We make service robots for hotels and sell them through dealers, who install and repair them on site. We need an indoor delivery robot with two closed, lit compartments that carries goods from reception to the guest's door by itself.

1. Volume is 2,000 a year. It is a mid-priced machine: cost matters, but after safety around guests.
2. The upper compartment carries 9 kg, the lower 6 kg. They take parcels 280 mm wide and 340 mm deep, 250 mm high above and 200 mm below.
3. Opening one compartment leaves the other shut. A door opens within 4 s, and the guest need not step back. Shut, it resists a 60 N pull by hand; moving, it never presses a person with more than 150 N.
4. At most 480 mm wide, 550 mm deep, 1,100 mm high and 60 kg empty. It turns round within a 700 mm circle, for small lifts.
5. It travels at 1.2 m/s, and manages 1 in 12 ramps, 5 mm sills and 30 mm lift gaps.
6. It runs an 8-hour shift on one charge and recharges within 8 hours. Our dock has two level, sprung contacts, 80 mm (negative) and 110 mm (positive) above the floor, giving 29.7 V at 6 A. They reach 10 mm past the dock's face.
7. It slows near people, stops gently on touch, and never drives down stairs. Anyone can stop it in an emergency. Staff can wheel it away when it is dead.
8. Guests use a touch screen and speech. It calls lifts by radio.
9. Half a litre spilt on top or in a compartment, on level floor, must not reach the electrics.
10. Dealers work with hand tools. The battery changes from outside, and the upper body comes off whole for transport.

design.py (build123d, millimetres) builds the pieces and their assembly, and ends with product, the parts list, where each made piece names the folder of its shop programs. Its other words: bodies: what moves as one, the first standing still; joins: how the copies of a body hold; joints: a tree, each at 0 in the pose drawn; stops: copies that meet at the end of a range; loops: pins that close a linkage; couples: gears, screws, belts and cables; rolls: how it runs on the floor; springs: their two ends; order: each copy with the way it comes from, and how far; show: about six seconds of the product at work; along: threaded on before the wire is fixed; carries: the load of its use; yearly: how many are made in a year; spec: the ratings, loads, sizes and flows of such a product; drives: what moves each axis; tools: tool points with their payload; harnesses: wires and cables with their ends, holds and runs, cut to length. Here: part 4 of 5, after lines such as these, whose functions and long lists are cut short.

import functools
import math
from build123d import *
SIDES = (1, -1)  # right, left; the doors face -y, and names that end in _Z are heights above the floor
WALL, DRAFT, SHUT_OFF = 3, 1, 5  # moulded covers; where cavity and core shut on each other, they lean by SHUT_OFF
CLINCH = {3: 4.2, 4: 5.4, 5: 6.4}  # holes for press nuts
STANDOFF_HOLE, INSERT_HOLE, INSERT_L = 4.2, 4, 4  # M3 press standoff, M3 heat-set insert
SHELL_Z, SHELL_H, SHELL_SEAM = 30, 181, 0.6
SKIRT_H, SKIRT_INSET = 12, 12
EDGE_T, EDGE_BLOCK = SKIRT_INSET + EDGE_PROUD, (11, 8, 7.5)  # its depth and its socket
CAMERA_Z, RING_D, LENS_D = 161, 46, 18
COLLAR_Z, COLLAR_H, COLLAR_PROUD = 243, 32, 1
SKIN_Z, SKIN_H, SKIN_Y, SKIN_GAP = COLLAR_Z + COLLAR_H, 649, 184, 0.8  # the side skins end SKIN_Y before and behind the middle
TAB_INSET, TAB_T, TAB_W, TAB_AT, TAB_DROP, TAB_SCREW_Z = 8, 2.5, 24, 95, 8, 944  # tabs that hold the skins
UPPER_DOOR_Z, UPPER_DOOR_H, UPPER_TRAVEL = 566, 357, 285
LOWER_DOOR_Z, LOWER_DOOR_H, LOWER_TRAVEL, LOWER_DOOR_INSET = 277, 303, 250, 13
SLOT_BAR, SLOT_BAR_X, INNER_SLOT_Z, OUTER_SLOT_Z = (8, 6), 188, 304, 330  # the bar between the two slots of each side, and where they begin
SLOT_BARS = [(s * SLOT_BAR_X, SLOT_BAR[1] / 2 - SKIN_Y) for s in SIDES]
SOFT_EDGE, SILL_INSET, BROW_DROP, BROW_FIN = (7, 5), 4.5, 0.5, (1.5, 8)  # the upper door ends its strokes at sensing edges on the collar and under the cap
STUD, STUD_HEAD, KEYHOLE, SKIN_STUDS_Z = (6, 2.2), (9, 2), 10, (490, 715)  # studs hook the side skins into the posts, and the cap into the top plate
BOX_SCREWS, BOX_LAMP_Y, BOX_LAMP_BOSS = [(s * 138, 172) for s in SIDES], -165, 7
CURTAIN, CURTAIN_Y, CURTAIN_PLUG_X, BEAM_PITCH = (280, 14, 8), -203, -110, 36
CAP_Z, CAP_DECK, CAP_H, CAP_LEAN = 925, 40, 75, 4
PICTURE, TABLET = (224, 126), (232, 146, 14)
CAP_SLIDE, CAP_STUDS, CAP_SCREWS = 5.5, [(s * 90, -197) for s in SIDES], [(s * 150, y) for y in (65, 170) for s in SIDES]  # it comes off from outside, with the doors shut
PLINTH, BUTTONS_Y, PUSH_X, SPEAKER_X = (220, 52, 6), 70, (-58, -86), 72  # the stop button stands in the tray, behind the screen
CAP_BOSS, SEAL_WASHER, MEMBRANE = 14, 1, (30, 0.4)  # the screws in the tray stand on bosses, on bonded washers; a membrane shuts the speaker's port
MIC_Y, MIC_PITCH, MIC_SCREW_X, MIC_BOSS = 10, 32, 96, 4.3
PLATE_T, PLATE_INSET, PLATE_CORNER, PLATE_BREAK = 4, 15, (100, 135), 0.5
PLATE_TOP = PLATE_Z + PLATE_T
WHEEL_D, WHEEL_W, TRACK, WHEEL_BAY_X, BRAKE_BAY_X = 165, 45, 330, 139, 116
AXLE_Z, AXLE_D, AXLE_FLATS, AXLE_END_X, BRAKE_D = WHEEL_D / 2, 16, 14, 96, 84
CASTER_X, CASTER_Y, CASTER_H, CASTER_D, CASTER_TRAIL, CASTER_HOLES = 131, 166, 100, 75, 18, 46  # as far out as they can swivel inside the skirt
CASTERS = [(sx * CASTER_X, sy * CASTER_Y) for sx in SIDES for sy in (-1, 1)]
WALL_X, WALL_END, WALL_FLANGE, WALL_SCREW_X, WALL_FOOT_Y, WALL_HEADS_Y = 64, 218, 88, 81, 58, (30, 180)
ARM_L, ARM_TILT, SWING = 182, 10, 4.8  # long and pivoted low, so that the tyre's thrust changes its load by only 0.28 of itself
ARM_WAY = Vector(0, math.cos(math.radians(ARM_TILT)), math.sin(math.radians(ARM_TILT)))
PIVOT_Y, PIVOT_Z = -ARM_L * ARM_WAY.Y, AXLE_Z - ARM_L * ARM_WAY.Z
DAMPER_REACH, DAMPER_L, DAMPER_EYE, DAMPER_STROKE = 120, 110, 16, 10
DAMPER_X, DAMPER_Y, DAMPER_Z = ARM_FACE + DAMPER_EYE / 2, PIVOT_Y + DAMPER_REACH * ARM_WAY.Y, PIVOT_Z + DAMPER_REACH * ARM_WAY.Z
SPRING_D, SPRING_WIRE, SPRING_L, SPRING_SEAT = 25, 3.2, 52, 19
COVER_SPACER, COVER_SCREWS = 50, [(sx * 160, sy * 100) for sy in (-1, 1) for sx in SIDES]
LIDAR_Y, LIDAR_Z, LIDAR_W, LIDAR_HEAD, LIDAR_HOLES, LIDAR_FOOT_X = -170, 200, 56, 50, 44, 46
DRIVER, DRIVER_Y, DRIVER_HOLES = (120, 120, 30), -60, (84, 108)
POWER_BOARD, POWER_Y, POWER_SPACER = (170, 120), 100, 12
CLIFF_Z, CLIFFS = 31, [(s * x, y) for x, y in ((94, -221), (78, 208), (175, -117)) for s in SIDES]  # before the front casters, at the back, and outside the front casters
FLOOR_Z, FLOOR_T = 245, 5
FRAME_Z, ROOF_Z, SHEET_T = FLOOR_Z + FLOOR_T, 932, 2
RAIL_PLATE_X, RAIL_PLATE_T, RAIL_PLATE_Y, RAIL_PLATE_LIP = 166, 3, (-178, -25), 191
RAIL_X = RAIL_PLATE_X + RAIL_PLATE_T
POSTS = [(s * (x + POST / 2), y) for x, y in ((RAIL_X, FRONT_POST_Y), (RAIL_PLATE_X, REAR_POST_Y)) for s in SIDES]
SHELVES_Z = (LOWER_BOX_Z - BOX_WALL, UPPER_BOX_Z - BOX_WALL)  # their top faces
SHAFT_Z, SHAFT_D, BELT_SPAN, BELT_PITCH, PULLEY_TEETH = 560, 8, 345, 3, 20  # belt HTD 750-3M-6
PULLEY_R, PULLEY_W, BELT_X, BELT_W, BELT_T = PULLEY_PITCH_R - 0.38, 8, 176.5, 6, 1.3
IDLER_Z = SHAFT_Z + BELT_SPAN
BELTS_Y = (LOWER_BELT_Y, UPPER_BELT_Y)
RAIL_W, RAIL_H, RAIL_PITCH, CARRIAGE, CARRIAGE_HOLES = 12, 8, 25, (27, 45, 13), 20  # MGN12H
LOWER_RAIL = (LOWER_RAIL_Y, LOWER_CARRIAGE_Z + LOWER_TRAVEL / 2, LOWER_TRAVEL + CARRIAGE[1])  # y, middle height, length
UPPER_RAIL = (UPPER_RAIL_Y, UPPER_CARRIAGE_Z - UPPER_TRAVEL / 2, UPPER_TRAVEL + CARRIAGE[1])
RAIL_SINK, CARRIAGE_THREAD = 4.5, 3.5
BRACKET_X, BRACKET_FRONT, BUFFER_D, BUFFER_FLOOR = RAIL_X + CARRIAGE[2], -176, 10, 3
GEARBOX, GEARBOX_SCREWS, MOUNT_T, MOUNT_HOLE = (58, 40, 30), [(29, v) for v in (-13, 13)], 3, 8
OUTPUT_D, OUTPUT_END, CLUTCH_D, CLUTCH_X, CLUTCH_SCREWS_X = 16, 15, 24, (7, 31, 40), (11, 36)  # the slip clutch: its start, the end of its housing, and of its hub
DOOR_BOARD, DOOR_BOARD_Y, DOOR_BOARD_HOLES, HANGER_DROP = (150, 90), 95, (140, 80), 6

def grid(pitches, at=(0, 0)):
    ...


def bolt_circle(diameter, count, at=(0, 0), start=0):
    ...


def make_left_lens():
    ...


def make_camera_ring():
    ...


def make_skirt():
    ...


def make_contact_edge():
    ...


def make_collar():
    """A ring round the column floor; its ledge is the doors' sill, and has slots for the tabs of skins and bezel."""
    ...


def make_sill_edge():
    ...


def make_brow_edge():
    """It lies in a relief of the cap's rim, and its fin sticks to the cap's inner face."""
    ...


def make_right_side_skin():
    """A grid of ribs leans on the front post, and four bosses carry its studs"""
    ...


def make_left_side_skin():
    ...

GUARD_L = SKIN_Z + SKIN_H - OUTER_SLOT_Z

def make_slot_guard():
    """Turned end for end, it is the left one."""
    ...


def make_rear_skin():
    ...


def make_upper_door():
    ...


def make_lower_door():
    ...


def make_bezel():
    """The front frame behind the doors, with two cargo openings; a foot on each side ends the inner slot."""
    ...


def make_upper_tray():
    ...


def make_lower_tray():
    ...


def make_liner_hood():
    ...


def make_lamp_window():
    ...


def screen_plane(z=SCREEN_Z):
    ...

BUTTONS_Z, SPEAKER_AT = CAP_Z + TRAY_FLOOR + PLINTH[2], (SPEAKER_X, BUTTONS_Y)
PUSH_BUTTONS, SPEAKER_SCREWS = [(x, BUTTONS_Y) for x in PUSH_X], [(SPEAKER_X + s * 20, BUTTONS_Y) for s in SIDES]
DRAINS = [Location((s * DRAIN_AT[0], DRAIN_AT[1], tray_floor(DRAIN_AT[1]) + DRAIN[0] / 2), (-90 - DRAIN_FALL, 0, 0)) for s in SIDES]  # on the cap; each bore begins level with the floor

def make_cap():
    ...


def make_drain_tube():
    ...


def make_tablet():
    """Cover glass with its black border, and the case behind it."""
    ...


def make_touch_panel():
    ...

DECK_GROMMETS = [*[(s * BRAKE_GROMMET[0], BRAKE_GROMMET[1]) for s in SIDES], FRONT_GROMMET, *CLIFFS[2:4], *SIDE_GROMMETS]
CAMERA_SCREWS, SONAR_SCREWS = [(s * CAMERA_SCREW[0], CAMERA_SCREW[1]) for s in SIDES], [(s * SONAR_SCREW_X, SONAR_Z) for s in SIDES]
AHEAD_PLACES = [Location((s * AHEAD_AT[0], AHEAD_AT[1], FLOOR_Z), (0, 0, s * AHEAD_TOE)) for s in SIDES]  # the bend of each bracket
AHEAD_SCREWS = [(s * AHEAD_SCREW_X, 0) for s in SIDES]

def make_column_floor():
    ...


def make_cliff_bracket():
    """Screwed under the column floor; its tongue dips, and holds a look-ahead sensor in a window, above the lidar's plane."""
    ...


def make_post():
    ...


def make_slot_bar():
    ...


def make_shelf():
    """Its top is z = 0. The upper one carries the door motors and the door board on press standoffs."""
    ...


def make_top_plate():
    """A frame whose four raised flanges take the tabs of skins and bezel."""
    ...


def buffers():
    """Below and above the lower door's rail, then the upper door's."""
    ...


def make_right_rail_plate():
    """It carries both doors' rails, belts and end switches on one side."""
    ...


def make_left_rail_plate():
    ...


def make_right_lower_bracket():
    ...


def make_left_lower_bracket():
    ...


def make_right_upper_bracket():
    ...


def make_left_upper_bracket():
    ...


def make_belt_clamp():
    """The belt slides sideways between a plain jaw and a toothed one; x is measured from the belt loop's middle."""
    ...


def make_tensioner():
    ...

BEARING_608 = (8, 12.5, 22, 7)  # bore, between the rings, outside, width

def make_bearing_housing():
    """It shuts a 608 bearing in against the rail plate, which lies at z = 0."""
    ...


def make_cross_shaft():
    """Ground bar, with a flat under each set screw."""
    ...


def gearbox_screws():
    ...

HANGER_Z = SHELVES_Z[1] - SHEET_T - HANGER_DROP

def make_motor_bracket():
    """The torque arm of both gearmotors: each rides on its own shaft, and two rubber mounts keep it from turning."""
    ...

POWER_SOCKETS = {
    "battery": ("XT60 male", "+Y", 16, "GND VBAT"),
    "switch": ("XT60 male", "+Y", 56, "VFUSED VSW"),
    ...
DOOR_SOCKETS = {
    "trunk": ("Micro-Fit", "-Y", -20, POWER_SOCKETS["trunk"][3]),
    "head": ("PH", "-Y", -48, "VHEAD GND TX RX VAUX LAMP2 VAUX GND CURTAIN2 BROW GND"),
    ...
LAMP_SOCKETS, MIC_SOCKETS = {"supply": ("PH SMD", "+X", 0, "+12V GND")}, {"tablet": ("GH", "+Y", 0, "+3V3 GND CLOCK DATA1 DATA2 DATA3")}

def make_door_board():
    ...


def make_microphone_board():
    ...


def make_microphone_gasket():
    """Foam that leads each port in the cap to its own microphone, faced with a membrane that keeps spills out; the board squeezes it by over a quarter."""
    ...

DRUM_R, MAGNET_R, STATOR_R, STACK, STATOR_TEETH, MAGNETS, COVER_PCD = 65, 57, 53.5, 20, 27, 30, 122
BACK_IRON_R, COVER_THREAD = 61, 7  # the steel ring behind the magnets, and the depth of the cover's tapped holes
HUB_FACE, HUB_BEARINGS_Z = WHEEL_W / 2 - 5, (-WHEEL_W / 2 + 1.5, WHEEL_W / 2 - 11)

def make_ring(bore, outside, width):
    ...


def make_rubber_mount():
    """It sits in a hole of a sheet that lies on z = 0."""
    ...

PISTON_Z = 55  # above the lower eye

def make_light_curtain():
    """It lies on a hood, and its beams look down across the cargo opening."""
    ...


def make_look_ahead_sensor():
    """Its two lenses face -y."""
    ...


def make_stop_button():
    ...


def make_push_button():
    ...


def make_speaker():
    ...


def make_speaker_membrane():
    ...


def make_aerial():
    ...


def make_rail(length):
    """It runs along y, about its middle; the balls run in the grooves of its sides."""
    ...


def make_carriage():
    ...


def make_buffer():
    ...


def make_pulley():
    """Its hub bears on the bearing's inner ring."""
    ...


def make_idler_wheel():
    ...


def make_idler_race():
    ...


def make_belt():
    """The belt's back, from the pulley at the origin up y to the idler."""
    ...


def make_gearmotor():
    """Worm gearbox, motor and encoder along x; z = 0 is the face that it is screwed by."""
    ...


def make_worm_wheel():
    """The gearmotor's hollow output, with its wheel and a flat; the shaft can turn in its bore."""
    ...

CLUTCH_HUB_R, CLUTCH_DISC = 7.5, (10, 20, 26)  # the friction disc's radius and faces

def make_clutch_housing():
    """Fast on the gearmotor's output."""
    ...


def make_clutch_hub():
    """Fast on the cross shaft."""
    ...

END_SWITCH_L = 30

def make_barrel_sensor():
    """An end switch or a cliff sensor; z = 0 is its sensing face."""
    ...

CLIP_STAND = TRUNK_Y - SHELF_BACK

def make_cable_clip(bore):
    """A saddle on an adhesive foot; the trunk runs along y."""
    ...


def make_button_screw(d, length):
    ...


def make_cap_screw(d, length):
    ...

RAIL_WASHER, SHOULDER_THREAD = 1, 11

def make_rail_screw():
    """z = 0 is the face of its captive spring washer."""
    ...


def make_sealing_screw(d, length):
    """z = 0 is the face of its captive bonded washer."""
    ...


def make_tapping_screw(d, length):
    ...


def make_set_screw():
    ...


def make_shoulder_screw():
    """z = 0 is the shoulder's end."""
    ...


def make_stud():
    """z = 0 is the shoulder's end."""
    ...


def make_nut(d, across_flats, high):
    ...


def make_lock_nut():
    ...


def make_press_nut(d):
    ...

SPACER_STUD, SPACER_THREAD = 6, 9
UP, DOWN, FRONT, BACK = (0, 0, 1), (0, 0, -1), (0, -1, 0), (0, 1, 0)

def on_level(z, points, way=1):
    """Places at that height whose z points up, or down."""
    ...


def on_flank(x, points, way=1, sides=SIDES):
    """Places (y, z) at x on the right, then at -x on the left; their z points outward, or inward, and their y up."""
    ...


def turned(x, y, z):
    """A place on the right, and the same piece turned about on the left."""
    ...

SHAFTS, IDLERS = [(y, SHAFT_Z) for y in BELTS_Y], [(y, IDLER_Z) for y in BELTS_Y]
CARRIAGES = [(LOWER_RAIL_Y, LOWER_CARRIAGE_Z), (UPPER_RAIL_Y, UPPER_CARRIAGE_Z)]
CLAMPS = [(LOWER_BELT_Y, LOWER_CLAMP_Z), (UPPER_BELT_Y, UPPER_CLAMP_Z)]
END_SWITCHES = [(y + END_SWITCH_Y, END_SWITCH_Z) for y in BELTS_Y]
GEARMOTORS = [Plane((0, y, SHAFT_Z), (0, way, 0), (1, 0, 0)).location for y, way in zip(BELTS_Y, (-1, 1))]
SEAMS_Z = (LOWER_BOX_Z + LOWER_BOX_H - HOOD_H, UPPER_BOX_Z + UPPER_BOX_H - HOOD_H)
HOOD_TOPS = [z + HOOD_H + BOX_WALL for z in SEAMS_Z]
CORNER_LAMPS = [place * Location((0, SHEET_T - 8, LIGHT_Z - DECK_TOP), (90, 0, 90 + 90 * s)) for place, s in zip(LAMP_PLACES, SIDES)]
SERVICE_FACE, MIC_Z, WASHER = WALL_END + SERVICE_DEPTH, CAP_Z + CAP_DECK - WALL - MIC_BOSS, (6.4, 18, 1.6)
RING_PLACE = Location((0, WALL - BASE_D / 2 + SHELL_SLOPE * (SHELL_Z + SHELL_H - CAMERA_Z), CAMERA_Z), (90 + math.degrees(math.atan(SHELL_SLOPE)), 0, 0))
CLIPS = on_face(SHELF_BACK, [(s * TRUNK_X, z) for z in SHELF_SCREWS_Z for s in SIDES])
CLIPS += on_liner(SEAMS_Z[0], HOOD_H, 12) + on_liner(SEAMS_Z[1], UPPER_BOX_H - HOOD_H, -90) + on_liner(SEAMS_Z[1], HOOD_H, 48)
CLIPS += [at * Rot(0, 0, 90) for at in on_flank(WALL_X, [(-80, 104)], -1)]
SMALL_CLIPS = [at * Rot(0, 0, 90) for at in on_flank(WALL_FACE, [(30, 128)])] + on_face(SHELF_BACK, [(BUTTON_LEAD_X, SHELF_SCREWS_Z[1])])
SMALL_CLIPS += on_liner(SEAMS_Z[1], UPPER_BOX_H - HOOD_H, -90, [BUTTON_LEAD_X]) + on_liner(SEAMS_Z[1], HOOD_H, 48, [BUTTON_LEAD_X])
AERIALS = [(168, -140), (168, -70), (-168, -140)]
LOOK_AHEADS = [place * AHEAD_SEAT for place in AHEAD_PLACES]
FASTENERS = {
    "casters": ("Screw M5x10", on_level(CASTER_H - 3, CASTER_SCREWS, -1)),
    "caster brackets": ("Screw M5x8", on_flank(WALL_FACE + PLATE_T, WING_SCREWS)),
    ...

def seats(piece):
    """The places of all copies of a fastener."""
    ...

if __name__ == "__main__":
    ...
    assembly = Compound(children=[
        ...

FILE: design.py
        Location((0, 0, SHELL_Z)) * make_left_lens(),  # Left lens-1
        RING_PLACE * make_camera_ring(),  # Camera ring-1
        Location((0, 0, SHELL_Z - SKIRT_H)) * make_skirt(),  # Skirt-1
        Location((0, 0, SHELL_Z - SKIRT_H)) * make_contact_edge(),  # Contact edge-1
        Location((0, 0, FLOOR_Z)) * make_column_floor(),  # Column floor-1
        Location((0, 0, COLLAR_Z)) * make_collar(),  # Collar-1
        Location((0, 0, SKIN_Z)) * make_sill_edge(),  # Sill edge-1
        *[at * make_cliff_bracket() for at in AHEAD_PLACES],  # Cliff bracket
        *[at * make_look_ahead_sensor() for at in LOOK_AHEADS],  # Look-ahead sensor
        *[at * make_post() for x, y in POSTS[::2] for at in turned(x, y, FRAME_Z)],  # Post
        *[at * make_slot_bar() for at in on_level(FRAME_Z, SLOT_BARS)],  # Slot bar
        Location((0, 0, FRAME_Z)) * make_right_rail_plate(),  # Right rail plate-1
        Location((0, 0, FRAME_Z)) * make_left_rail_plate(),  # Left rail plate-1
        *[Location((0, 0, z)) * make_shelf() for z in SHELVES_Z],  # Shelf
        Location((0, 0, ROOF_Z)) * make_top_plate(),  # Top plate-1
        *[at * make_rail(LOWER_RAIL[2]) for at in on_flank(RAIL_X, [LOWER_RAIL[:2]])],  # Lower rail
        *[at * make_rail(UPPER_RAIL[2]) for at in on_flank(RAIL_X, [UPPER_RAIL[:2]])],  # Upper rail
        *[at * make_carriage() for at in on_flank(RAIL_X, CARRIAGES[:1])],  # Lower carriage
        *[at * make_carriage() for at in on_flank(RAIL_X, CARRIAGES[1:])],  # Upper carriage
        *[at * make_buffer() for at in on_flank(RAIL_X, buffers())],  # Buffer
        *[at * make_bearing_housing() for at in on_flank(RAIL_PLATE_X, SHAFTS, -1)],  # Bearing housing
        *[at * make_ring(*BEARING_608[:2], BEARING_608[3]) for at in on_flank(RAIL_PLATE_X, SHAFTS, -1)],  # Shaft bearing inner
        *[at * make_ring(*BEARING_608[1:]) for at in on_flank(RAIL_PLATE_X, SHAFTS, -1)],  # Shaft bearing outer
        *[Location((0, y, z)) * make_cross_shaft() for y, z in SHAFTS],  # Cross shaft
        *[at * make_pulley() for at in on_flank(BELT_X, SHAFTS)],  # Pulley
        *[at * make_belt() for at in on_flank(BELT_X, SHAFTS)],  # Belt
        *[at * make_tensioner() for at in on_flank(RAIL_X, IDLERS)],  # Tensioner
        *[at * make_idler_race() for at in on_flank(BELT_X, IDLERS)],  # Idler race
        *[at * make_idler_wheel() for at in on_flank(BELT_X, IDLERS)],  # Idler wheel
        Location((0, 0, HANGER_Z)) * make_motor_bracket(),  # Motor bracket-1
        *[at * make_rubber_mount() for at in on_flank(MOUNT_T, gearbox_screws(), sides=[1])],  # Rubber mount
        *[at * make_gearmotor() for at in GEARMOTORS],  # Door motor
        *[at * make_worm_wheel() for at in on_flank(0, SHAFTS, sides=[1])],  # Door motor output
        *[at * make_clutch_housing() for at in on_flank(0, SHAFTS, sides=[1])],  # Clutch housing
        *[at * make_clutch_hub() for at in on_flank(0, SHAFTS, sides=[1])],  # Clutch hub
        *[at * make_barrel_sensor() for at in on_flank(BRACKET_X - 1, END_SWITCHES)],  # End switch
        *[at * make_nut(5, 8, 2.5) for at in on_flank(RAIL_PLATE_X, END_SWITCHES, -1) + on_level(PLATE_TOP, CLIFFS)],  # Switch nut
        Plane((BRACKET_X, *CARRIAGES[0]), (0, 1, 0), (1, 0, 0)).location * make_right_lower_bracket(),  # Right lower bracket-1
        Plane((-BRACKET_X - SHEET_T, *CARRIAGES[0]), (0, 1, 0), (1, 0, 0)).location * make_left_lower_bracket(),  # Left lower bracket-1
        Location((BRACKET_X, *CARRIAGES[1])) * make_right_upper_bracket(),  # Right upper bracket-1
        Location((-BRACKET_X, *CARRIAGES[1])) * make_left_upper_bracket(),  # Left upper bracket-1
        *[Plane((s * BRACKET_X, y, z), (0, 1, 0), (-s, 0, 0)).location * make_belt_clamp() for s in SIDES for y, z in CLAMPS],  # Belt clamp
        Location((0, DOOR_BOARD_Y, HANGER_Z), (180, 0, 0)) * make_door_board(),  # Door board-1
        Location((0, BUTTONS_Y, BUTTONS_Z)) * make_stop_button(),  # Stop button-1
        *[at * make_nut(22, 26, 4) for at in on_level(BUTTONS_Z - WALL, [(0, BUTTONS_Y)], -1)],  # Stop button nut
        *[at * make_push_button() for at in on_level(BUTTONS_Z, PUSH_BUTTONS)],  # Push button
        *[at * make_nut(16, 19, 3) for at in on_level(BUTTONS_Z - WALL, PUSH_BUTTONS, -1)],  # Push button nut
        *[at * make_speaker() for at in on_level(BUTTONS_Z - WALL, [SPEAKER_AT], -1)],  # Speaker
        *[at * make_cable_clip(6) for at in CLIPS],  # Cable clip
        *[at * make_cable_clip(4) for at in SMALL_CLIPS],  # Small cable clip
        Location((0, 0, SKIN_Z)) * make_bezel(),  # Bezel-1
        Location((0, 0, LOWER_DOOR_Z)) * make_lower_door(),  # Lower door-1
        Location((0, 0, UPPER_DOOR_Z)) * make_upper_door(),  # Upper door-1
        Location((0, 0, SEAMS_Z[0])) * make_lower_tray(),  # Lower tray-1
        Location((0, 0, SEAMS_Z[1])) * make_upper_tray(),  # Upper tray-1
        *[Location((0, 0, z)) * make_liner_hood() for z in SEAMS_Z],  # Liner hood
        *[Location((0, BOX_LAMP_Y, z)) * make_lamp_window() for z in HOOD_TOPS],  # Lamp window
        *[Location((0, CURTAIN_Y, z)) * make_light_curtain() for z in HOOD_TOPS],  # Light curtain
        Location((0, 0, SKIN_Z)) * make_right_side_skin(),  # Right side skin-1
        Location((0, 0, SKIN_Z)) * make_left_side_skin(),  # Left side skin-1
        *[at * make_slot_guard() for at in (Location((0, 0, OUTER_SLOT_Z)), Location((0, 0, OUTER_SLOT_Z + GUARD_L), (0, 180, 0)))],  # Slot guard
        Location((0, 0, SKIN_Z)) * make_rear_skin(),  # Rear skin-1
        Location((0, 0, CAP_Z)) * make_cap(),  # Cap-1
        Location((0, 0, CAP_Z - BROW_DROP)) * make_brow_edge(),  # Brow edge-1
        *[Pos(0, 0, CAP_Z) * at * make_drain_tube() for at in DRAINS],  # Drain tube
        Location((*SPEAKER_AT, BUTTONS_Z - WALL)) * make_speaker_membrane(),  # Speaker membrane-1
        Location((0, MIC_Y, MIC_Z)) * make_microphone_gasket(),  # Microphone gasket-1
        Location((0, MIC_Y, MIC_Z), (180, 0, 0)) * make_microphone_board(),  # Microphone board-1
        *[at * make_aerial() for at in on_level(CAP_Z + CAP_DECK - WALL, AERIALS)],  # Aerial
        screen_plane().location * make_tablet(),  # Tablet-1
        screen_plane().location * make_touch_panel(),  # Touch panel-1
        *[at * make_button_screw(3, 5) for at in seats("Screw M3x5")],  # Screw M3x5
        *[at * make_button_screw(3, 6) for at in seats("Screw M3x6")],  # Screw M3x6
        *[at * make_button_screw(3, 8) for at in seats("Screw M3x8")],  # Screw M3x8
        *[at * make_button_screw(3, 12) for at in seats("Screw M3x12")],  # Screw M3x12
        *[at * make_button_screw(4, 6) for at in seats("Screw M4x6")],  # Screw M4x6
        *[at * make_button_screw(4, 8) for at in seats("Screw M4x8")],  # Screw M4x8
        *[at * make_button_screw(4, 10) for at in seats("Screw M4x10")],  # Screw M4x10
        *[at * make_button_screw(4, 16) for at in seats("Screw M4x16")],  # Screw M4x16
        *[at * make_button_screw(5, 8) for at in seats("Screw M5x8")],  # Screw M5x8
        *[at * make_button_screw(5, 10) for at in seats("Screw M5x10")],  # Screw M5x10
        *[at * make_button_screw(5, 16) for at in seats("Screw M5x16")],  # Screw M5x16
        *[at * make_button_screw(6, 12) for at in seats("Screw M6x12")],  # Screw M6x12
        *[at * make_button_screw(8, 16) for at in seats("Screw M8x16")],  # Screw M8x16
        *[at * make_rail_screw() for at in seats("Rail screw")],  # Rail screw
        *[at * make_sealing_screw(3, 12) for at in seats("Sealing screw M3x12")],  # Sealing screw M3x12
        *[at * make_sealing_screw(4, 16) for at in seats("Sealing screw M4x16")],  # Sealing screw M4x16
        *[at * make_sealing_screw(4, 20) for at in seats("Sealing screw M4x20")],  # Sealing screw M4x20
        *[at * make_cap_screw(3, 20) for at in seats("Cap screw M3x20")],  # Cap screw M3x20
        *[at * make_cap_screw(3, 25) for at in seats("Cap screw M3x25")],  # Cap screw M3x25
        *[at * make_cap_screw(6, 35) for at in seats("Cap screw M6x35")],  # Cap screw M6x35
        *[at * make_shoulder_screw() for at in seats("Shoulder screw")],  # Shoulder screw
        *[at * make_stud() for at in seats("Stud")],  # Stud
        *[at * make_set_screw() for at in seats("Set screw")],  # Set screw
        *[at * make_tapping_screw(2.2, 6.5) for at in seats("Tapping screw 2.2x6.5")],  # Tapping screw 2.2x6.5
        *[at * make_tapping_screw(2.9, 8) for at in seats("Tapping screw 2.9x8")],  # Tapping screw 2.9x8
        *[at * make_tapping_screw(2.9, 9.5) for at in seats("Tapping screw 2.9x9.5")],  # Tapping screw 2.9x9.5
        *[at * make_tapping_screw(2.9, 16) for at in seats("Tapping screw 2.9x16")],  # Tapping screw 2.9x16
        *[at * make_press_nut(3) for at in seats("Press nut M3")],  # Press nut M3
        *[at * make_press_nut(4) for at in seats("Press nut M4")],  # Press nut M4
        *[at * make_press_nut(5) for at in seats("Press nut M5")],  # Press nut M5
        *[at * make_ring(3, STANDOFF_HOLE, 8) for at in seats("Press standoff")],  # Press standoff
        *[at * make_ring(3, STANDOFF_HOLE, PLATE_T + POWER_SPACER) for at in seats("Long press standoff")],  # Long press standoff
        *[at * make_ring(3, INSERT_HOLE, -INSERT_L) for at in seats("Insert")],  # Insert
        *[at * make_nut(3, 5.5, 2.4) for at in seats("Nut M3")],  # Nut M3
        *[at * make_nut(4, 7, 3.2) for at in seats("Nut M4")],  # Nut M4
        *[at * make_lock_nut() for at in seats("Lock nut")],  # Lock nut
    ])


# ---------------------------------------------------------------- pieces, bodies and joints

def copies(piece, *numbers):
    return [f"{piece}-{n}" for n in numbers]


def every(piece, count):
    return copies(piece, *range(1, count + 1))


def each(pieces, number):
    return [f"{piece}-{number}" for piece in pieces]


def fasteners(*sets, side=None):
    """The copies in those sets of fasteners; side 1 or 2 takes the right or the left half of each."""
    found = []
    for key in sets:
        piece, places = FASTENERS[key]
        before = sum(len(FASTENERS[k][1]) for k in list(FASTENERS)[:list(FASTENERS).index(key)] if FASTENERS[k][0] == piece)
        names = copies(piece, *range(before + 1, before + len(places) + 1))
        found += names[(side - 1) * len(names) // 2:side * len(names) // 2] if side else names
    return found


def made(material, finish, *pieces):
    return {piece: {"folder": piece.lower().replace(" ", "_"), "material": material, "finish": finish} for piece in pieces}


def unit(name, finish, grams, material=None, threads=None):
    return {"bought": name, "finish": finish, "grams": grams, **({"material": material} if material else {}), **({"threads": threads} if threads else {})}


def thread(d, z0, z1, points=((0, 0),), male=False, pitch=None):
    return [{"male": male, "d": d, "pitch": pitch or {3: 0.5, 4: 0.7, 6: 1}[d], "from": [x, y, z0], "to": [x, y, z1]} for x, y in points]


def cross_thread(z, radius, bore=SHAFT_D):
    return [{"male": False, "d": 4, "pitch": 0.7, "from": [0, -radius, z], "to": [0, -bore / 2, z]}]


WHITE, BLACK, ZINC, ALUMINIUM = "#f1efec plastic", "black plastic", "zinc steel", "aluminium"
HUB = "brushless servo hub motor 165 mm, 24 V 150 W, 7 N m, with 1024-pulse encoder and spring-applied brake 7 N m, 24 V 8 W"
CASTER = "swivel plate castor 75 mm, 40 kg"
DAMPER = "coil-over damper 110 mm, stroke 20 mm, spring 15 N/mm, 160 N at mid stroke"
GEARMOTOR = "self-locking worm gear motor 24 V 15 W, 50:1, 120 rpm, with Hall encoder"
CLUTCH = "friction slip clutch, shaft to shaft, bores 16 and 8, set to 0.9 N m"
DOOR_EDGE = "self-adhesive miniature safety contact edge 7 x 5{}, switching at 10 N, with 8k2 end resistor"
TOUCH_TABLET = "touch tablet 10.1 inch, 12 V 10 W, with 4G, Wi-Fi and lift radio"
IDLER = "idler pulley HTD 3M, 20 teeth, with ball bearing"
GUIDE = "linear ball guide MGN12H, rail {} mm"
HUB_FIXED = ["Hub axle", "Hub stator", "Hub winding", "Hub Hall board", "Hub brake", "Cover bearing inner", "Drum bearing inner"]
HUB_TURNING = ["Hub drum", "Hub back iron", "Hub magnets", "Hub cover", "Hub encoder ring", "Hub brake disc", "Tyre", "Cover bearing outer", "Drum bearing outer"]
STANDARDS = {"Screw ": "ISO7380 ", "Cap screw ": "ISO4762 ", "Tapping screw ": "TAPPING "}

PIECES = {
    **made("PC-ABS", WHITE, "Front shell", "Rear shell", "Cap"),
    **made("ABS", WHITE, "Base cover", "Collar", "Right side skin", "Left side skin", "Rear skin", "Bezel", "Upper door", "Lower door", "Upper tray", "Lower tray", "Liner hood", "Drain tube"),
    **made("ABS", "#232326 plastic", "Skirt", "Slot guard"),
    **made("PC-ABS V0", "#3a3a3e plastic", "Service panel"),
    **made("PC", "#dff4ff plastic", "Right lens", "Left lens"),
    **made("acrylic", "clear", "Lamp window"),
    **made("acetal (POM)", BLACK, "Belt clamp"),
    **made("foam", "black foam", "Battery pad", "Microphone gasket"),  # the gasket's foam is faced with an ePTFE acoustic membrane, IP67
    **made("aluminium 6061-T6", "#a5392e anodised aluminium", "Camera ring"),
    **made("aluminium 6061-T6", ALUMINIUM, "Swing arm", "Axle cap", "Bearing housing"),
    **made("aluminium 6063-T6", ALUMINIUM, "Post"),
    **made("aluminium 5052-H32", ALUMINIUM, "Shelf", "Top plate"),
    **made("aluminium 5052-H32", "dark grey paint", "Column floor"),
    **made("mild steel S235", "black paint", "Bottom plate", "Right rail plate", "Left rail plate"),
    **made("mild steel S235", ZINC, "Deck", "Caster bracket", "Chassis wall", "Battery stop", "Damper tower", "Tensioner"),
    **made("steel DC01", ZINC, "Battery strap", "Lidar bracket", "Sensor bracket", "Lamp bracket", "Motor bracket",
           "Right lower bracket", "Left lower bracket", "Right upper bracket", "Left upper bracket"),
    **made("steel DC01", "black paint", "Cliff bracket"),
    **made("mild steel S235", "#f1efec paint", "Slot bar"),
    **made("free-cutting steel 11SMnPb30", ZINC, "Standoff", "Pillar"),
    **made("stainless steel 303", "stainless steel", "Pivot pin"),
    **made("hardened shaft steel", "steel", "Cross shaft"),
    **made("brass C360", "nickel", "Charging bar"),
    **made("FR4", "green", "Power board", "Door board", "Lamp board", "Microphone board"),
    "Hub axle": unit(HUB, "steel", 130, "steel"),
    "Hub stator": unit(HUB, "blackened steel", 640, "electrical steel M400-50A"),
    "Hub winding": unit(HUB, "copper", 350, "copper"),
    "Hub Hall board": unit(HUB, "green plastic", 5),
    "Hub drum": unit(HUB, ALUMINIUM, 800, "aluminium", thread(4, -HUB_FACE, COVER_THREAD - HUB_FACE, bolt_circle(COVER_PCD, 6))),
    "Hub back iron": unit(HUB, "steel", 230, "mild steel S235"),
    "Hub magnets": unit(HUB, "nickel", 220),
    "Hub cover": unit(HUB, ALUMINIUM, 160, "aluminium"),
    "Hub encoder ring": unit(HUB, BLACK, 6),
    "Hub brake": unit(HUB, "blackened steel", 590, "steel"), "Hub brake disc": unit(HUB, "dark grey plastic", 40),
    "Tyre": unit(HUB, "black rubber", 520, "rubber"),
    "Cover bearing inner": unit(HUB, "steel", 14), "Cover bearing outer": unit(HUB, "steel", 25),
    "Drum bearing inner": unit(HUB, "steel", 7), "Drum bearing outer": unit(HUB, "steel", 15),
    "Caster plate": unit(CASTER, ZINC, 150), "Caster fork": unit(CASTER, ZINC, 150), "Caster wheel": unit(CASTER, "dark grey plastic", 120),
    "Damper body": unit(DAMPER, "blackened steel", 70), "Damper rod": unit(DAMPER, "chrome", 45), "Damper spring": unit(DAMPER, "red paint", 55),
    "Pivot bush": unit("flanged polymer bush 14 x 16 x 12", "dark grey plastic", 1, "acetal (POM)"),
    "Battery": unit("lithium-ion battery pack 24 V 35 Ah, 7S, 907 Wh, with BMS protection and thermistor", "#24508f plastic", 6000),
    "Reserve battery": unit("primary lithium battery pack 27 V 0.8 Ah, 9 x CR2, with PTC fuse protection", BLACK, 120),
    "Wheel driver": unit("dual servo driver 24 V, 2 x 15 A, CAN, with quick-stop input", "black paint", 550, "aluminium", thread(4, 0, -8, grid(DRIVER_HOLES))),
    "Computer": unit("fanless navigation computer 12 V 18 W", "dark grey paint", 600, "aluminium"),
    "Lidar": unit("2D lidar 25 m, 5 V 2 W", BLACK, 130, None, thread(3, 0, 6, grid((LIDAR_HOLES,) * 2))),
    "Camera": unit("time-of-flight depth camera, USB 5 V 2 W", BLACK, 35, None, thread(3, 0, 6, [(x, z - CAMERA_Z) for x, z in CAMERA_SCREWS])),
    "Sonar": unit("twin ultrasonic sensor 5 V", BLACK, 20, None, thread(3, 0, 6, [(x, 0) for x, _ in SONAR_SCREWS])),
    "Cliff sensor": unit("diffuse photoelectric sensor M5, range 50 mm, 12 V, NPN open collector", "stainless steel", 4, None, thread(5, 0, 4 - END_SWITCH_L, male=True, pitch=0.5)),
    "Look-ahead sensor": unit("time-of-flight distance sensor, range 2 m, 20 ms, 12 V, NPN open collector", BLACK, 6, None, thread(3, 0, 6, AHEAD_SCREWS)),
    "Contact edge": unit(f"self-adhesive safety contact edge 11 x {EDGE_T}, switching after 1.5 mm, with 8k2 end resistor", "black rubber", 220, "rubber"),

    "Sill edge": unit(DOOR_EDGE.format(""), "#f1efec rubber", 14, "rubber"), "Brow edge": unit(DOOR_EDGE.format(" with a fin"), "#f1efec rubber", 20, "rubber"),
    "Light curtain": unit("self-adhesive infrared curtain sensor, 8 beams, range 350 mm, 12 V, NPN open collector", BLACK, 30),
    "Network coupler": unit("self-adhesive RJ45 coupler", BLACK, 10),
    "Main switch": unit("snap-in rocker switch 30 x 22, 30 A", BLACK, 18),
    "Fan": unit("fan 40 x 10, 12 V 1 W", BLACK, 15),
    "Stop button": unit("emergency stop switch 22 mm, short body, latching, 2 NC, IP65", "#c8201a plastic", 35, None, thread(22, 0, -12, male=True, pitch=1)),
    "Stop button nut": unit("panel nut M22x1", BLACK, 3, None, thread(22, 0, 4, pitch=1)),
    "Push button": unit("push-button switch 16 mm, 1 NO, IP65", "stainless steel", 15, None, thread(16, 0, -12, male=True, pitch=1)),
    "Push button nut": unit("panel nut M16x1", "nickel", 3, None, thread(16, 0, 3, pitch=1)),
    "Speaker": unit("loudspeaker 8 ohm 2 W, IP67", BLACK, 20),
    "Speaker membrane": unit(f"self-adhesive acoustic vent {MEMBRANE[0]} mm, ePTFE, IP67", BLACK, 0.3),
    "Aerial": unit("self-adhesive flexible aerial with U.FL lead", BLACK, 1),
    "Tablet": unit(TOUCH_TABLET, "#0b0b0d plastic", 560), "Touch panel": unit(TOUCH_TABLET, "#8fd3f4 plastic", 140),
    "Lower rail": unit(GUIDE.format(LOWER_RAIL[2]), "steel", 190, "steel"),
    "Upper rail": unit(GUIDE.format(UPPER_RAIL[2]), "steel", 215, "steel"),
    **{f"{door} carriage": unit(GUIDE.format(rail[2]), "steel", 54, "steel", thread(3, CARRIAGE[2], CARRIAGE[2] - CARRIAGE_THREAD, grid((CARRIAGE_HOLES,) * 2)))
       for door, rail in (("Lower", LOWER_RAIL), ("Upper", UPPER_RAIL))},
    "Buffer": unit("screw-on buffer 10 x 8, with a steel washer moulded in", "black rubber", 1),
    "Shaft bearing inner": {"bought": "BEARING 608"}, "Shaft bearing outer": {"bought": "BEARING 608"},
    "Pulley": unit("timing pulley HTD 3M, 20 teeth, bore 8", ALUMINIUM, 7, "aluminium", cross_thread(0, PULLEY_R)),
    "Belt": unit("timing belt HTD 750-3M-6", "black rubber", 11, "rubber"),
    "Idler race": unit(IDLER, "steel", 4), "Idler wheel": unit(IDLER, ALUMINIUM, 5),
    "Door motor": unit(GEARMOTOR, ZINC, 330, None, thread(4, 0, -10, GEARBOX_SCREWS)),
    "Door motor output": unit(GEARMOTOR, "brass", 70),
    "Clutch housing": unit(CLUTCH, ZINC, 50, "steel", cross_thread(CLUTCH_SCREWS_X[0], CLUTCH_D / 2, OUTPUT_D)),
    "Clutch hub": unit(CLUTCH, ZINC, 25, "steel", cross_thread(CLUTCH_SCREWS_X[1], CLUTCH_HUB_R)),
    "End switch": unit("inductive proximity sensor M5, range 1.5 mm, 12 V, NPN open collector", "stainless steel", 3, None, thread(5, 0, 4 - END_SWITCH_L, male=True, pitch=0.5)),
    "Switch nut": {"bought": "ISO4035 M5x0.5"},
    "Cable clip": unit("self-adhesive cable clip", "white plastic", 1), "Small cable clip": unit("small self-adhesive cable clip", "white plastic", 1),
    "Cable grommet": unit("snap-in cable bushing 7 x 10 x 4", BLACK, 0.4, "PA6"),
    "Rubber mount": unit("grommet mount M4, with a flanged steel sleeve", "black rubber", 2, "rubber"),
    "Stud": unit("shoulder stud 6 x 2.2, M3", "stainless steel", 1.5, "steel", thread(3, 0, -INSERT_L, male=True)),
    "Wide washer": unit("wide washer ISO 7093, 6.4 x 18", ZINC, 3, "steel"),
    "Bar sleeve": unit("spacer sleeve 4.2 x 6 x 2.5", "brass", 0.3, "brass"),
    "Cover spacer": unit("hexagon spacer M4 x 50, male-female", ZINC, 15, "steel", thread(4, 0, -SPACER_STUD, male=True) + thread(4, COVER_SPACER, COVER_SPACER - SPACER_THREAD)),
    "Shoulder screw": unit("shoulder screw ISO 7379, 8 x 16, M6", "blackened steel", 12, "steel", thread(6, 0, -SHOULDER_THREAD, male=True)),
    "Rail screw": unit("socket cap screw M3 x 8 with captive spring washer", "blackened steel", 1, "steel", thread(3, 0, RAIL_WASHER - 8, male=True)),
    **{f"Sealing screw M{d}x{length}": unit(f"button head screw M{d} x {length} with captive bonded EPDM sealing washer", "stainless steel", grams, "steel", thread(d, 0, SEAL_WASHER - length, male=True))
       for d, length, grams in ((3, 12, 1), (4, 16, 2), (4, 20, 2.5))},
    "Set screw": {"bought": "ISO4026 M4x4"}, "Insert": {"bought": "INSERT M3x4"},
    "Press standoff": {"bought": "STANDOFF M3x8"}, "Long press standoff": {"bought": "STANDOFF M3x16"},
    "Nut M3": {"bought": "ISO4032 M3"}, "Nut M4": {"bought": "ISO4032 M4"}, "Lock nut": {"bought": "ISO7040 M6"},
    **{f"Press nut M{d}": {"bought": f"CLINCH M{d}"} for d in CLINCH},
    **{piece: {"bought": piece.replace(word, standard)} for piece, _ in FASTENERS.values() for word, standard in STANDARDS.items() if piece.startswith(word)},
}

BODIES, JOINTS, LOOPS, SPRINGS, COUPLES, STOPS, DRIVES = {"frame": ["Bottom plate-1"]}, [], [], [], [], [], []
ACROSS = (1, 0, 0)


def joint(name, kind, on, at, axis, parts, **more):
    """A body of those copies, on a joint of the same name."""
    BODIES[name] = parts
    JOINTS.append({"name": name, "type": kind, "on": on, "moves": name, "at": at, "axis": axis, **more})


for n, (hand, s) in enumerate(zip(("right", "left"), SIDES), 1):
    eye = (s * DAMPER_X, DAMPER_Y, DAMPER_Z)
    joint(f"{hand} arm", "hinge", "frame", (s * WALL_X / 2, PIVOT_Y, PIVOT_Z), ACROSS,
          each(["Swing arm", "Axle cap", *HUB_FIXED], n) + copies("Pivot bush", 2 * n - 1, 2 * n) + fasteners("axle caps", "damper feet", side=n), range=[-SWING, SWING])
    joint(f"{hand} wheel", "hinge", f"{hand} arm", (s * TRACK / 2, 0, AXLE_Z), ACROSS, each(HUB_TURNING, n) + fasteners("hub covers", side=n))
    joint(f"{hand} damper", "hinge", "frame", (*eye[:2], DAMPER_Z + DAMPER_L), ACROSS, [f"Damper body-{n}"], range=[-2, 2])
    joint(f"{hand} damper rod", "slide", f"{hand} damper", (*eye[:2], DAMPER_Z + PISTON_Z), UP, [f"Damper rod-{n}"], range=[-DAMPER_STROKE, DAMPER_STROKE])
    LOOPS.append({"between": [f"{hand} damper rod", f"{hand} arm"], "at": eye, "axis": ACROSS})
    SPRINGS.append({"copy": f"Damper spring-{n}", "from": [f"{hand} damper rod", (*eye[:2], DAMPER_Z + SPRING_SEAT)], "to": [f"{hand} damper", (*eye[:2], DAMPER_Z + SPRING_SEAT + SPRING_L)]})
    DRIVES.append({"joint": f"{hand} wheel", "by": [f"Hub stator-{n}", f"Hub magnets-{n}"], "rated": 7, "peak": 18, "speed": 1044, "brake": True})

for n, (x, y) in enumerate(CASTERS, 1):
    joint(f"caster {n}", "hinge", "frame", (x, y, CASTER_H - 13), UP, [f"Caster fork-{n}"])
    joint(f"caster wheel {n}", "hinge", f"caster {n}", (x, y + CASTER_TRAIL, CASTER_D / 2), ACROSS, [f"Caster wheel-{n}"])

for n, (door, travel) in enumerate((("lower", [0, LOWER_TRAVEL]), ("upper", [-UPPER_TRAVEL, 0])), 1):
    title, y = door.capitalize(), BELTS_Y[n - 1]
    joint(f"{door} door", "slide", "frame", (RAIL_X + RAIL_H, *CARRIAGES[n - 1]), UP,
          [f"{title} door-1", f"Right {door} bracket-1", f"Left {door} bracket-1", *every(f"{title} carriage", 2), *copies("Belt clamp", n, n + 2),
           *fasteners(f"{door} carriages", f"{door} lugs", f"{door} clamps", "door inserts" if door == "lower" else "lug nuts")], range=travel)
    joint(f"{door} shaft", "hinge", "frame", (0, y, SHAFT_Z), ACROSS,
          [*each(["Cross shaft", "Door motor output", "Clutch housing", "Clutch hub"], n), *copies("Pulley", n, n + 2), *copies("Shaft bearing inner", n, n + 2),
           *fasteners(f"{door} shaft"), *fasteners("clutches", side=n)])
    COUPLES.append({"follows": f"{door} shaft", "drive": f"{door} door", "between": [f"Pulley-{n}", f"Belt clamp-{n}"], "belt": f"Belt-{n}", "ratio": -360 / (PULLEY_TEETH * BELT_PITCH)})
    for k, hand, s in ((n, "right", 1), (n + 2, "left", -1)):
        joint(f"{hand} {door} idler", "hinge", "frame", (s * BELT_X, y, IDLER_Z), ACROSS, [f"Idler wheel-{k}"])
        COUPLES.append({"follows": f"{hand} {door} idler", "drive": f"{door} shaft", "between": [f"Idler wheel-{k}", f"Pulley-{k}"], "belt": f"Belt-{k}"})
    STOPS += [{"joint": f"{door} door", "at": end, "between": [f"{title} carriage-1", f"Buffer-{2 * n - 1 + k}"]} for k, end in enumerate(travel)]
    # The peak is the bridge's current limit. There is no brake as such: the worm locks itself, and the clutch lets a hand move the door with 94 N
    DRIVES.append({"joint": f"{door} door", "by": [f"Door motor-{n}", f"Door motor output-{n}"], "rated": 50, "peak": 65, "speed": 120, "brake": True})

*IN_DECK, IN_PLATE = every("Cable grommet", len(DECK_GROMMETS) + 1)
CLIP_SEATS = [*copies("Shelf", 1, 1, 2, 2), *copies("Liner hood", 1, 1), *copies("Upper tray", 1, 1), *copies("Liner hood", 2, 2), *every("Chassis wall", 2)]
SMALL_CLIP_SEATS = [*every("Chassis wall", 2), "Shelf-2", "Upper tray-1", "Liner hood-2"]
CLINCHED = {
    "Deck-1": fasteners("board posts"),
    "Shelf-1": fasteners("lower shelf nuts", "lower flange nuts"),
    "Shelf-2": fasteners("upper shelf nuts", "upper flange nuts", "bezel nuts", "hangers"),
    "Top plate-1": fasteners("side nuts", "rear nuts", "front nuts", "cap nuts"),
    **{f"Caster bracket-{k + 1}": fasteners("caster nuts")[4 * k:4 * k + 4] for k in range(4)},
}
for n, hand in enumerate(("Right", "Left"), 1):
    CLINCHED |= {f"Lamp bracket-{n}": fasteners("lamp posts", side=n), f"{hand} upper bracket-1": fasteners("lug nuts", side=n),
                 f"{hand} rail plate-1": fasteners("plate foot nuts", "plate head nuts", side=n)}
JOINS = [
    *[[nut, sheet, "press"] for sheet, nuts in CLINCHED.items() for nut in nuts],  # self-clinching: the sheet flows into a knurl and a groove
    *[[bush, f"Swing arm-{(k + 2) // 2}", "press"] for k, bush in enumerate(every("Pivot bush", 4))],  # sold oversize for an H7 bore, and drawn as fitted
    *[[insert, seat, "press"] for seat, key in (("Lower door-1", "door inserts"), ("Cap-1", "cap inserts")) for insert in fasteners(key)],  # knurled, and melted in
    *[[insert, f"{hand} side skin-1", "press"] for n, hand in enumerate(("Right", "Left"), 1) for insert in fasteners("skin inserts", side=n)],
    *[[piece, "Front shell-1", "glue"] for piece in ("Right lens-1", "Left lens-1", "Camera ring-1")],
    ["Liner hood-1", "Lower tray-1", "glue"], ["Liner hood-2", "Upper tray-1", "glue"],
    *[[f"Lamp window-{n}", f"Liner hood-{n}", "glue"] for n in (1, 2)],
    ["Slot guard-1", "Right side skin-1", "glue"], ["Slot guard-2", "Left side skin-1", "glue"], *[[tube, "Cap-1", "glue"] for tube in every("Drain tube", 2)],
    ["Main switch-1", "Service panel-1", "snap"], *[[grommet, "Deck-1", "snap"] for grommet in IN_DECK], [IN_PLATE, "Bottom plate-1", "snap"],
    # These stick by their adhesive backs, and the tablet by double-sided tape round its glass
    *[[f"Cable clip-{n}", seat, "glue"] for n, seat in enumerate(CLIP_SEATS, 1)],
    *[[f"Small cable clip-{n}", seat, "glue"] for n, seat in enumerate(SMALL_CLIP_SEATS, 1)],
    *[[piece, "Cap-1", "glue"] for piece in ("Tablet-1", "Microphone gasket-1", "Speaker membrane-1", "Brow edge-1", *every("Aerial", 3))], ["Sill edge-1", "Collar-1", "glue"],
    ["Battery pad-1", "Battery stop-1", "glue"], ["Battery pad-2", "Battery strap-1", "glue"], ["Contact edge-1", "Skirt-1", "glue"], ["Network coupler-1", "Deck-1", "glue"],
    *[[f"Light curtain-{n}", f"Liner hood-{n}", "glue"] for n in (1, 2)],
]


# ---------------------------------------------------------------- order of assembly

def put(names, way=None, travel=40):
    step = {"put": [names] if isinstance(names, str) else names}
    return {**step, "from": list(way), "travel": travel} if way else step


def group(name, steps, way, travel):
    return [{"group": name, "steps": steps}, put("@" + name, way, travel)]


def from_both_sides(*sets, way=1):
    return [put(fasteners(*sets, side=n), (s * way, 0, 0), 20) for n, s in enumerate(SIDES, 1)]


def arm_steps(n, s):
    """An arm with its damper and hub motor slides onto the pivot pin."""
    out, inward = (s, 0, 0), (-s, 0, 0)
    return group(f"arm {n}", [
        put(f"Swing arm-{n}"), put(f"Pivot bush-{2 * n - 1}", inward), put(f"Pivot bush-{2 * n}", out),
        put(each(["Damper rod", "Damper spring", "Damper body"], n), out), put(fasteners("damper feet", side=n), out),
        *group(f"hub motor {n}", [put(each(HUB_FIXED + HUB_TURNING, n)), put(fasteners("hub covers", side=n), inward)], ARM_WAY, 150),
        put(f"Axle cap-{n}", ARM_WAY, 100), put(fasteners("axle caps", side=n), ARM_WAY)], out, 80)


def wall_steps(n, s):
    """A wall with its two casters comes down over the arm, and onto the pin's spigot."""
    out, four = (s, 0, 0), lambda key, k: fasteners(key)[4 * k - 4:4 * k]
    casters = [step for k in (2 * n - 1, 2 * n) for step in group(f"caster {k}", [
        put(f"Caster bracket-{k}"), put(four("caster nuts", k), UP), put(f"Pillar-{k}", UP), put(fasteners("pillar feet")[k - 1], DOWN),
        put(each(["Caster plate", "Caster fork", "Caster wheel"], k), DOWN), put(four("casters", k), DOWN, 12)], out, 40)]
    return [{"group": f"chassis wall {n}", "steps": [put(f"Chassis wall-{n}"), *casters, put(fasteners("caster brackets", side=n), out, 15),
                                                    put(f"Small cable clip-{n}", out), put(f"Cable clip-{10 + n}", (-s, 0, 0))]},
            {"put": [f"@chassis wall {n}"], "path": [[s * PLATE_T, 0, 0], [0, 0, 200]]}, put(f"Wide washer-{n}", out, 20), put(fasteners("pivot pin", side=n), out, 20)]


def lamp_steps(n):
    facing = tuple(Plane(CORNER_LAMPS[n - 1]).z_dir)
    return group(f"corner lamp {n}", [
        put(f"Lamp bracket-{n}"), put(fasteners("lamp posts", side=n), [-v for v in facing]),
        put(f"Lamp board-{n}", facing), put(fasteners("corner lamps", side=n), facing)], UP, 100)


def rail_plate_steps(n, s, hand):
    out, inward, pair = (s, 0, 0), (-s, 0, 0), (2 * n - 1, 2 * n)
    bearings = [step for k in pair for step in group(f"shaft bearing {k}", [put(f"Bearing housing-{k}"), put(each(["Shaft bearing inner", "Shaft bearing outer"], k), out)], inward, 30)]
    idlers = [step for k in pair for step in group(f"idler {k}", [
        put(f"Tensioner-{k}"), put(each(["Idler race", "Idler wheel"], k), out), put(fasteners("idlers")[k - 1], out), put(fasteners("idler nuts")[k - 1], inward)], out, 30)]
    return group(f"rail plate {n}", [
        put(f"{hand} rail plate-1"), put(fasteners("plate foot nuts", side=n), UP), put(fasteners("plate head nuts", side=n), DOWN),
        *[put(each([f"{door} rail", f"{door} carriage"], n), out) for door in ("Lower", "Upper")],
        {**put(fasteners("rails", side=n), out, 12), "aside": {f"Lower carriage-{n}": [0, 0, LOWER_TRAVEL / 2], f"Upper carriage-{n}": [0, 0, -UPPER_TRAVEL / 2]}},
        put(copies("Buffer", *range(4 * n - 3, 4 * n + 1)), out), put(fasteners("buffers", side=n), out), *bearings, put(fasteners("housings", side=n), inward),
        put(copies("End switch", *pair), inward), put(copies("Switch nut", *pair), inward),
        *idlers, put(fasteners("tensioners", side=n), out)], out, 80)


def post_steps(n):
    """The front or the rear pair of posts."""
    return [put(copies("Post", 2 * n - 1, 2 * n), UP, 700), put(fasteners("post feet", side=n), DOWN)]


def liner_steps(n, tray, clips):
    return [*group(f"liner {n}", [
        put(f"{tray} tray-1"), put(f"Liner hood-{n}", UP), put(each(["Lamp window", "Light curtain"], n), UP), put(f"Lamp board-{n + 2}", UP),
        put(fasteners("box lamps", side=n), UP), put(clips, BACK)], BACK, 480), {"put": fasteners("liners", side=n), "path": [[0, 0, 50], [0, -450, 0]]}]


def door_steps(n, door):
    """The door's lugs go through the bezel, and a bracket with its belt clamp comes onto each carriage."""
    brackets = []
    for k, (hand, s) in enumerate(zip(("Right", "Left"), SIDES), 1):
        out, inner = (s, 0, 0), [f"Belt clamp-{n + 2 * k - 2}", *(fasteners("lug nuts", side=k) if door == "upper" else [])]
        brackets += group(f"{door} bracket {k}", [put(f"{hand} {door} bracket-1"), put(inner, (-s, 0, 0)), put(fasteners(f"{door} clamps", side=k), out)], out, 60)
    brackets += from_both_sides(f"{door} carriages")
    if door == "upper":
        return [*brackets, put("Upper door-1", FRONT, 100), *from_both_sides("upper lugs")]
    panel = [{"group": "lower door", "steps": [put("Lower door-1"), *from_both_sides("door inserts")]}, {"put": ["@lower door"], "path": [[0, 0, SOFT_EDGE[1]], [0, -100, 0]]}]
    return [*panel, *brackets, *from_both_sides("lower lugs")]


def skin_steps(n, s, hand):
    """A side skin's studs enter the posts, and it drops into the collar."""
    fittings = [put(fasteners(key, side=n), (-s, 0, 0)) for key in ("skin inserts", "skin studs")]
    return [{"group": f"side skin {n}", "steps": [put(f"{hand} side skin-1"), put(f"Slot guard-{n}", (-s, 0, 0)), *fittings]}, {"put": [f"@side skin {n}"], "path": [[0, 0, KEYHOLE], [s * 60, 0, 0]]}]


def look_ahead_steps(n):
    up = Plane(LOOK_AHEADS[n - 1]).z_dir
    return group(f"look-ahead {n}", [put(f"Cliff bracket-{n}"), put(f"Look-ahead sensor-{n}", up), put(fasteners("look-ahead sensors", side=n), -up)], DOWN, 40)


COLUMN_STEPS = [
    put("Column floor-1"), put(every("Standoff", 4), DOWN), put(fasteners("standoff heads"), UP), *post_steps(2),
    *look_ahead_steps(1), *look_ahead_steps(2), put(fasteners("cliff brackets"), DOWN),
    *group("lower shelf", [put("Shelf-1"), put(fasteners("lower shelf nuts"), DOWN), *from_both_sides("lower flange nuts", way=-1), put(copies("Cable clip", 1, 2), BACK)], UP, 700),
    *group("upper shelf", [
        put("Shelf-2"), put(fasteners("upper shelf nuts"), DOWN), *from_both_sides("upper flange nuts", way=-1), put(fasteners("bezel nuts"), BACK, 10),
        put(fasteners("hangers"), UP), put([*copies("Cable clip", 3, 4), "Small cable clip-3"], BACK),
        *group("door motors", [put("Motor bracket-1"), put(every("Rubber mount", 4), (-1, 0, 0)),
                               *[put(each(["Door motor", "Door motor output"], n), (-1, 0, 0)) for n in (1, 2)], put(fasteners("gearmotors"), ACROSS),
                               *[put(each(["Clutch housing", "Clutch hub"], n), ACROSS) for n in (1, 2)], put(fasteners("clutches"), DOWN)], DOWN, 40),
        put(fasteners("motor bracket"), DOWN), put("Door board-1", DOWN), put(fasteners("door board"), DOWN)], UP, 420),
    *rail_plate_steps(1, 1, "Right"), *rail_plate_steps(2, -1, "Left"), put(fasteners("rail plate feet"), DOWN), *post_steps(1),
    *from_both_sides("shelves behind", "shelves between", "shelves in front"),
    *group("collar", [put("Collar-1"), put("Sill edge-1", UP)], UP, 720), put(fasteners("collar"), DOWN), put(every("Slot bar", 2), UP, 700), put(fasteners("slot bar feet"), DOWN),
    *group("top plate", [put("Top plate-1"), *from_both_sides("side nuts", way=-1), put(fasteners("rear nuts"), FRONT), put(fasteners("front nuts"), BACK), put(fasteners("cap nuts"), DOWN)], UP, 40),
    put(fasteners("post heads", "rail plate heads", "slot bar heads"), UP),
    put(every("Cross shaft", 2), ACROSS, 400),
    *[put(copies("Pulley", 2 * n - 1, 2 * n), (s, 0, 0)) for n, s in enumerate(SIDES, 1)],
    {"put": fasteners("lower shaft", "upper shaft"), "path": [[0, 0, -200], [400, 0, 0]]},
    *[put(copies("Belt", 2 * n - 1, 2 * n), (s, 0, 0)) for n, s in enumerate(SIDES, 1)],
]

ORDER = [
    put("Bottom plate-1"), put(IN_PLATE, UP), put(every("Cliff sensor", len(CLIFFS)), UP), put(every("Switch nut", 4 + len(CLIFFS))[4:], UP),
    put("Battery stop-1", UP), put(fasteners("battery stop"), UP), put("Battery pad-1", BACK),
    *group("running gear", [put("Pivot pin-1"), *arm_steps(1, 1), *arm_steps(2, -1), *wall_steps(1, 1), *wall_steps(2, -1)], UP, 160), put(fasteners("wall feet"), DOWN, 20),
    *group("deck", [
        put("Deck-1"), put(fasteners("board posts"), DOWN), put("Wheel driver-1", DOWN), put(fasteners("driver"), UP),
        put([*IN_DECK, *every("Cover spacer", 4), "Network coupler-1"], UP)], UP, 100),
    put(fasteners("pillar heads", "wall heads"), UP), put(every("Damper tower", 2), UP), put(fasteners("towers"), UP),
    *from_both_sides("damper heads"), *from_both_sides("damper nuts", way=-1),
    *group("front sensors", [put("Sensor bracket-1"), put(["Camera-1", "Sonar-1"], FRONT), put(fasteners("sensors"), BACK)], UP, 60), put(fasteners("sensor bracket"), UP),
    *group("lidar", [put("Lidar bracket-1"), put("Lidar-1", UP), put(fasteners("lidar"), DOWN)], UP, 80), put(fasteners("lidar bracket"), UP),
    *lamp_steps(1), *lamp_steps(2), put(fasteners("lamp brackets"), UP),
    put("Computer-1", UP), put(fasteners("computer"), UP), put("Power board-1", UP), put(fasteners("power board"), UP),
    put("Base cover-1", UP, 60), put(fasteners("base cover"), UP),
    *group("column", COLUMN_STEPS, UP, 110), put(fasteners("standoff feet"), DOWN, 150),  # with these out and the trunks unplugged, the finished column lifts off
    {"put": ["Bezel-1"], "path": [[0, 0, TAB_DROP + SOFT_EDGE[1] + 1], [0, -80, 0]]}, put(fasteners("bezel", "bezel middle"), FRONT),
    *liner_steps(1, "Lower", copies("Cable clip", 5, 6)), *liner_steps(2, "Upper", copies("Cable clip", 7, 8, 9, 10) + copies("Small cable clip", 4, 5)),
    *door_steps(1, "lower"), *door_steps(2, "upper"),
    *skin_steps(1, 1, "Right"), *skin_steps(2, -1, "Left"), *from_both_sides("side skins"),
    {"put": ["Rear skin-1"], "path": [[0, 0, TAB_DROP + 0.5], [0, 80, 0]]}, put(fasteners("rear skin"), BACK),
    {"group": "cap", "steps": [
        put("Cap-1"), put(fasteners("cap inserts"), DOWN), put(fasteners("cap studs"), DOWN), put(["Tablet-1", "Touch panel-1"], UP, 60),
        put(every("Drain tube", 2), Plane(DRAINS[0]).z_dir), put(["Brow edge-1", "Speaker membrane-1"], DOWN),
        put(["Microphone gasket-1", *every("Aerial", 3)], DOWN, 60), put("Microphone board-1", DOWN, 60), put(fasteners("microphones"), DOWN),
        put(["Stop button-1", *every("Push button", 2)], UP), put(["Stop button nut-1", *every("Push button nut", 2)], DOWN),
        put("Speaker-1", DOWN), put(fasteners("speaker"), UP), put(fasteners("speaker nuts"), DOWN)]},
    {"put": ["@cap"], "path": [[0, CAP_SLIDE, 0], [0, 0, 60]]}, put(fasteners("cap"), UP, 70),
    *group("front shell", [put("Front shell-1"), put(["Right lens-1", "Left lens-1", "Camera ring-1"], BACK)], FRONT, 260),
    put("Rear shell-1", BACK, 260), *group("skirt", [put("Skirt-1"), put("Contact edge-1", DOWN)], DOWN, 40), put(fasteners("shells"), DOWN, 15),
    put("Battery-1", BACK, 260), *group("battery strap", [put("Battery strap-1"), put("Battery pad-2", FRONT)], BACK, 70), put(fasteners("battery strap"), BACK),
    *group("service panel", [
        put("Service panel-1"), put(every("Charging bar", 2), BACK), put(every("Bar sleeve", 4), FRONT), put(fasteners("bars"), FRONT), put("Main switch-1", BACK),
        put(["Fan-1", "Reserve battery-1"], FRONT), put(fasteners("fan", "reserve battery"), FRONT)], BACK, 60), put(fasteners("service panel"), BACK),
]


# ---------------------------------------------------------------- wiring
# Rails: battery 24 V 35 Ah (seven lithium-ion cells in series: 21 V flat, 29.4 V full), fuse 20 A (its AWG14 silicone leads bear 29 A), main switch; then
#   VDRIVE 24 V 12.5 A, 30 A peak: through two stop relays in series, the second precharged, to the wheel driver
#   BRAKE 24 V 0.7 A, fuse 1.5 A: through the first stop relay and the brake relay, it holds both wheel brakes off
#   +24V 2.8 A, fuse 4 A: the power board's converter and, by the trunk, the door board; there VMOTOR, fuse 2 A, through the door relay to both bridges,
#     and STOP_A, fuse 1.5 A, to the stop button's two channels
#   +12V 2 A on the power board, fuse 3 A: computer; VAUX, fuse 1 A: corner lamps, fan, cliff sensors; +5V 0.1 A: sonar; lidar and camera take 5 V from the computer
#   +12V 1.2 A on the door board: VHEAD, fuse 2 A: tablet; VAUX, fuse 1 A: box lamps, end switches, light curtains, look-ahead sensors; +3V3 0.1 A on each board: controller, door encoders
#   VRELEASE 24 V 0.7 A, fuse 1.5 A: through a diode each from +24V and from the reserve battery, to the button that frees the brakes for as long as it is held.
#     The reserve passes no switch and no other fuse, so a flat, tripped or switched-off robot can be wheeled away, for 50 minutes in all
#   VDOCK 29.7 V 6 A, constant current and then constant voltage down to 1.5 A: from the charging bars through diodes, a shunt and a fuse of 8 A, which then drop 0.35 V,
#     to the battery, whatever the main switch does
# Wheel motors, their Hall sensors and encoders: wheel driver, by the wheel harnesses. Brakes: power board, by the brake harnesses.
# Door motors and encoders: two bridges that limit at 0.8 A on the door board. Opening or closing, a door turns back on a rising current or a pressed sill or brow edge,
# and runs its last 40 mm at 30 mm/s; a broken light curtain turns a closing door back, and while the upper one sees leaning cargo the lower door rises at 30 mm/s.
# End switches, light curtains, sill and brow edges, look-ahead sensors, on button and box lamps: door board.
# Fan, sonar, corner lamps, cliff sensors and contact edge: power board. Speaker, microphones and aerials: tablet.
# A look-ahead sensor that loses the floor brakes the robot to 0.2 m/s; from there a cliff sensor stops it in 17 mm.
# Straight through lift doors it keeps to 0.2 m/s, and overlooks a drop up to 40 mm long.
# Backward, and within 150 mm of what lidar, camera or sonar see, it creeps at 0.1 m/s, from which the contact edge stops it within its overtravel.
# A wheel current above what a sill takes stops it too. At the dock it sleeps, on at most 0.5 A.
# The stop button, by the button harnesses and the trunk, cuts the door motors at once, whose clutches then let a hand push the doors back, and has the driver
# brake the wheels; about 1 s later the stop relays fall and the brakes bite (stop category 1). They also bite whenever the supply is lost.

HARNESSES = []


def harness(name, after, ends, runs, wires=(), holds=None, cables=()):
    HARNESSES.append({"name": name, "after": after, "ends": ends, "holds": holds or {}, "runs": runs, "wires": list(wires), "cables": list(cables)})


def on_board(board, sockets, key, **more):
    return {"board": board, "ref": f"J{list(sockets).index(key) + 1}", **more}


def plug(copy, kind, at, out, row=ACROSS, **more):
    return {"on": copy, "by": kind, "at": list(at), "out": list(out), "row": list(row), **more}


def tablet_plug(kind, at, **more):
    return plug("Tablet-1", kind, screen_plane().from_local_coords((*at, -TABLET[2])), -screen_plane().z_dir, **more)


def tape(copy, at, along=BACK):
    return {"by": "tape", "on": copy, "at": at, "along": along}


def clip(n, piece="Cable clip", places=CLIPS):
    place = Plane(places[n - 1])
    return {"by": f"{piece}-{n}", "at": list(place.offset(CLIP_STAND).origin), "along": list(place.y_dir)}


def cores(sockets, key, to, size, colours, amps=0.1, first=1, start="board"):
    """Wires from the start, pin first onward, to pin 1 onward of the other end."""
    nets = sockets[key][3].split()[first - 1:]
    return [[net, f"{start}.{first + k}", f"{to}.{k + 1}", f"{size} {colour}", amps] for k, (net, colour) in enumerate(zip(nets, colours.split()))]


small_clip = functools.partial(clip, piece="Small cable clip", places=SMALL_CLIPS)
power_board = functools.partial(on_board, "Power board-1", POWER_SOCKETS)
door_board = functools.partial(on_board, "Door board-1", DOOR_SOCKETS)
LEFT, UNDER_SHELF, SENSOR_COLOURS = (-1, 0, 0), SHELVES_Z[1] - SHEET_T, "brown blue black"


def lamp(n):
    return on_board(f"Lamp board-{n}", LAMP_SOCKETS, "supply")


def lamp_wires(first, to, net):
    return [["VAUX>+12V", f"board.{first}", f"{to}.1", "AWG26 yellow", 0.05], [f"{net}>GND", f"board.{first + 1}", f"{to}.2", "AWG26 grey", 0.05]]
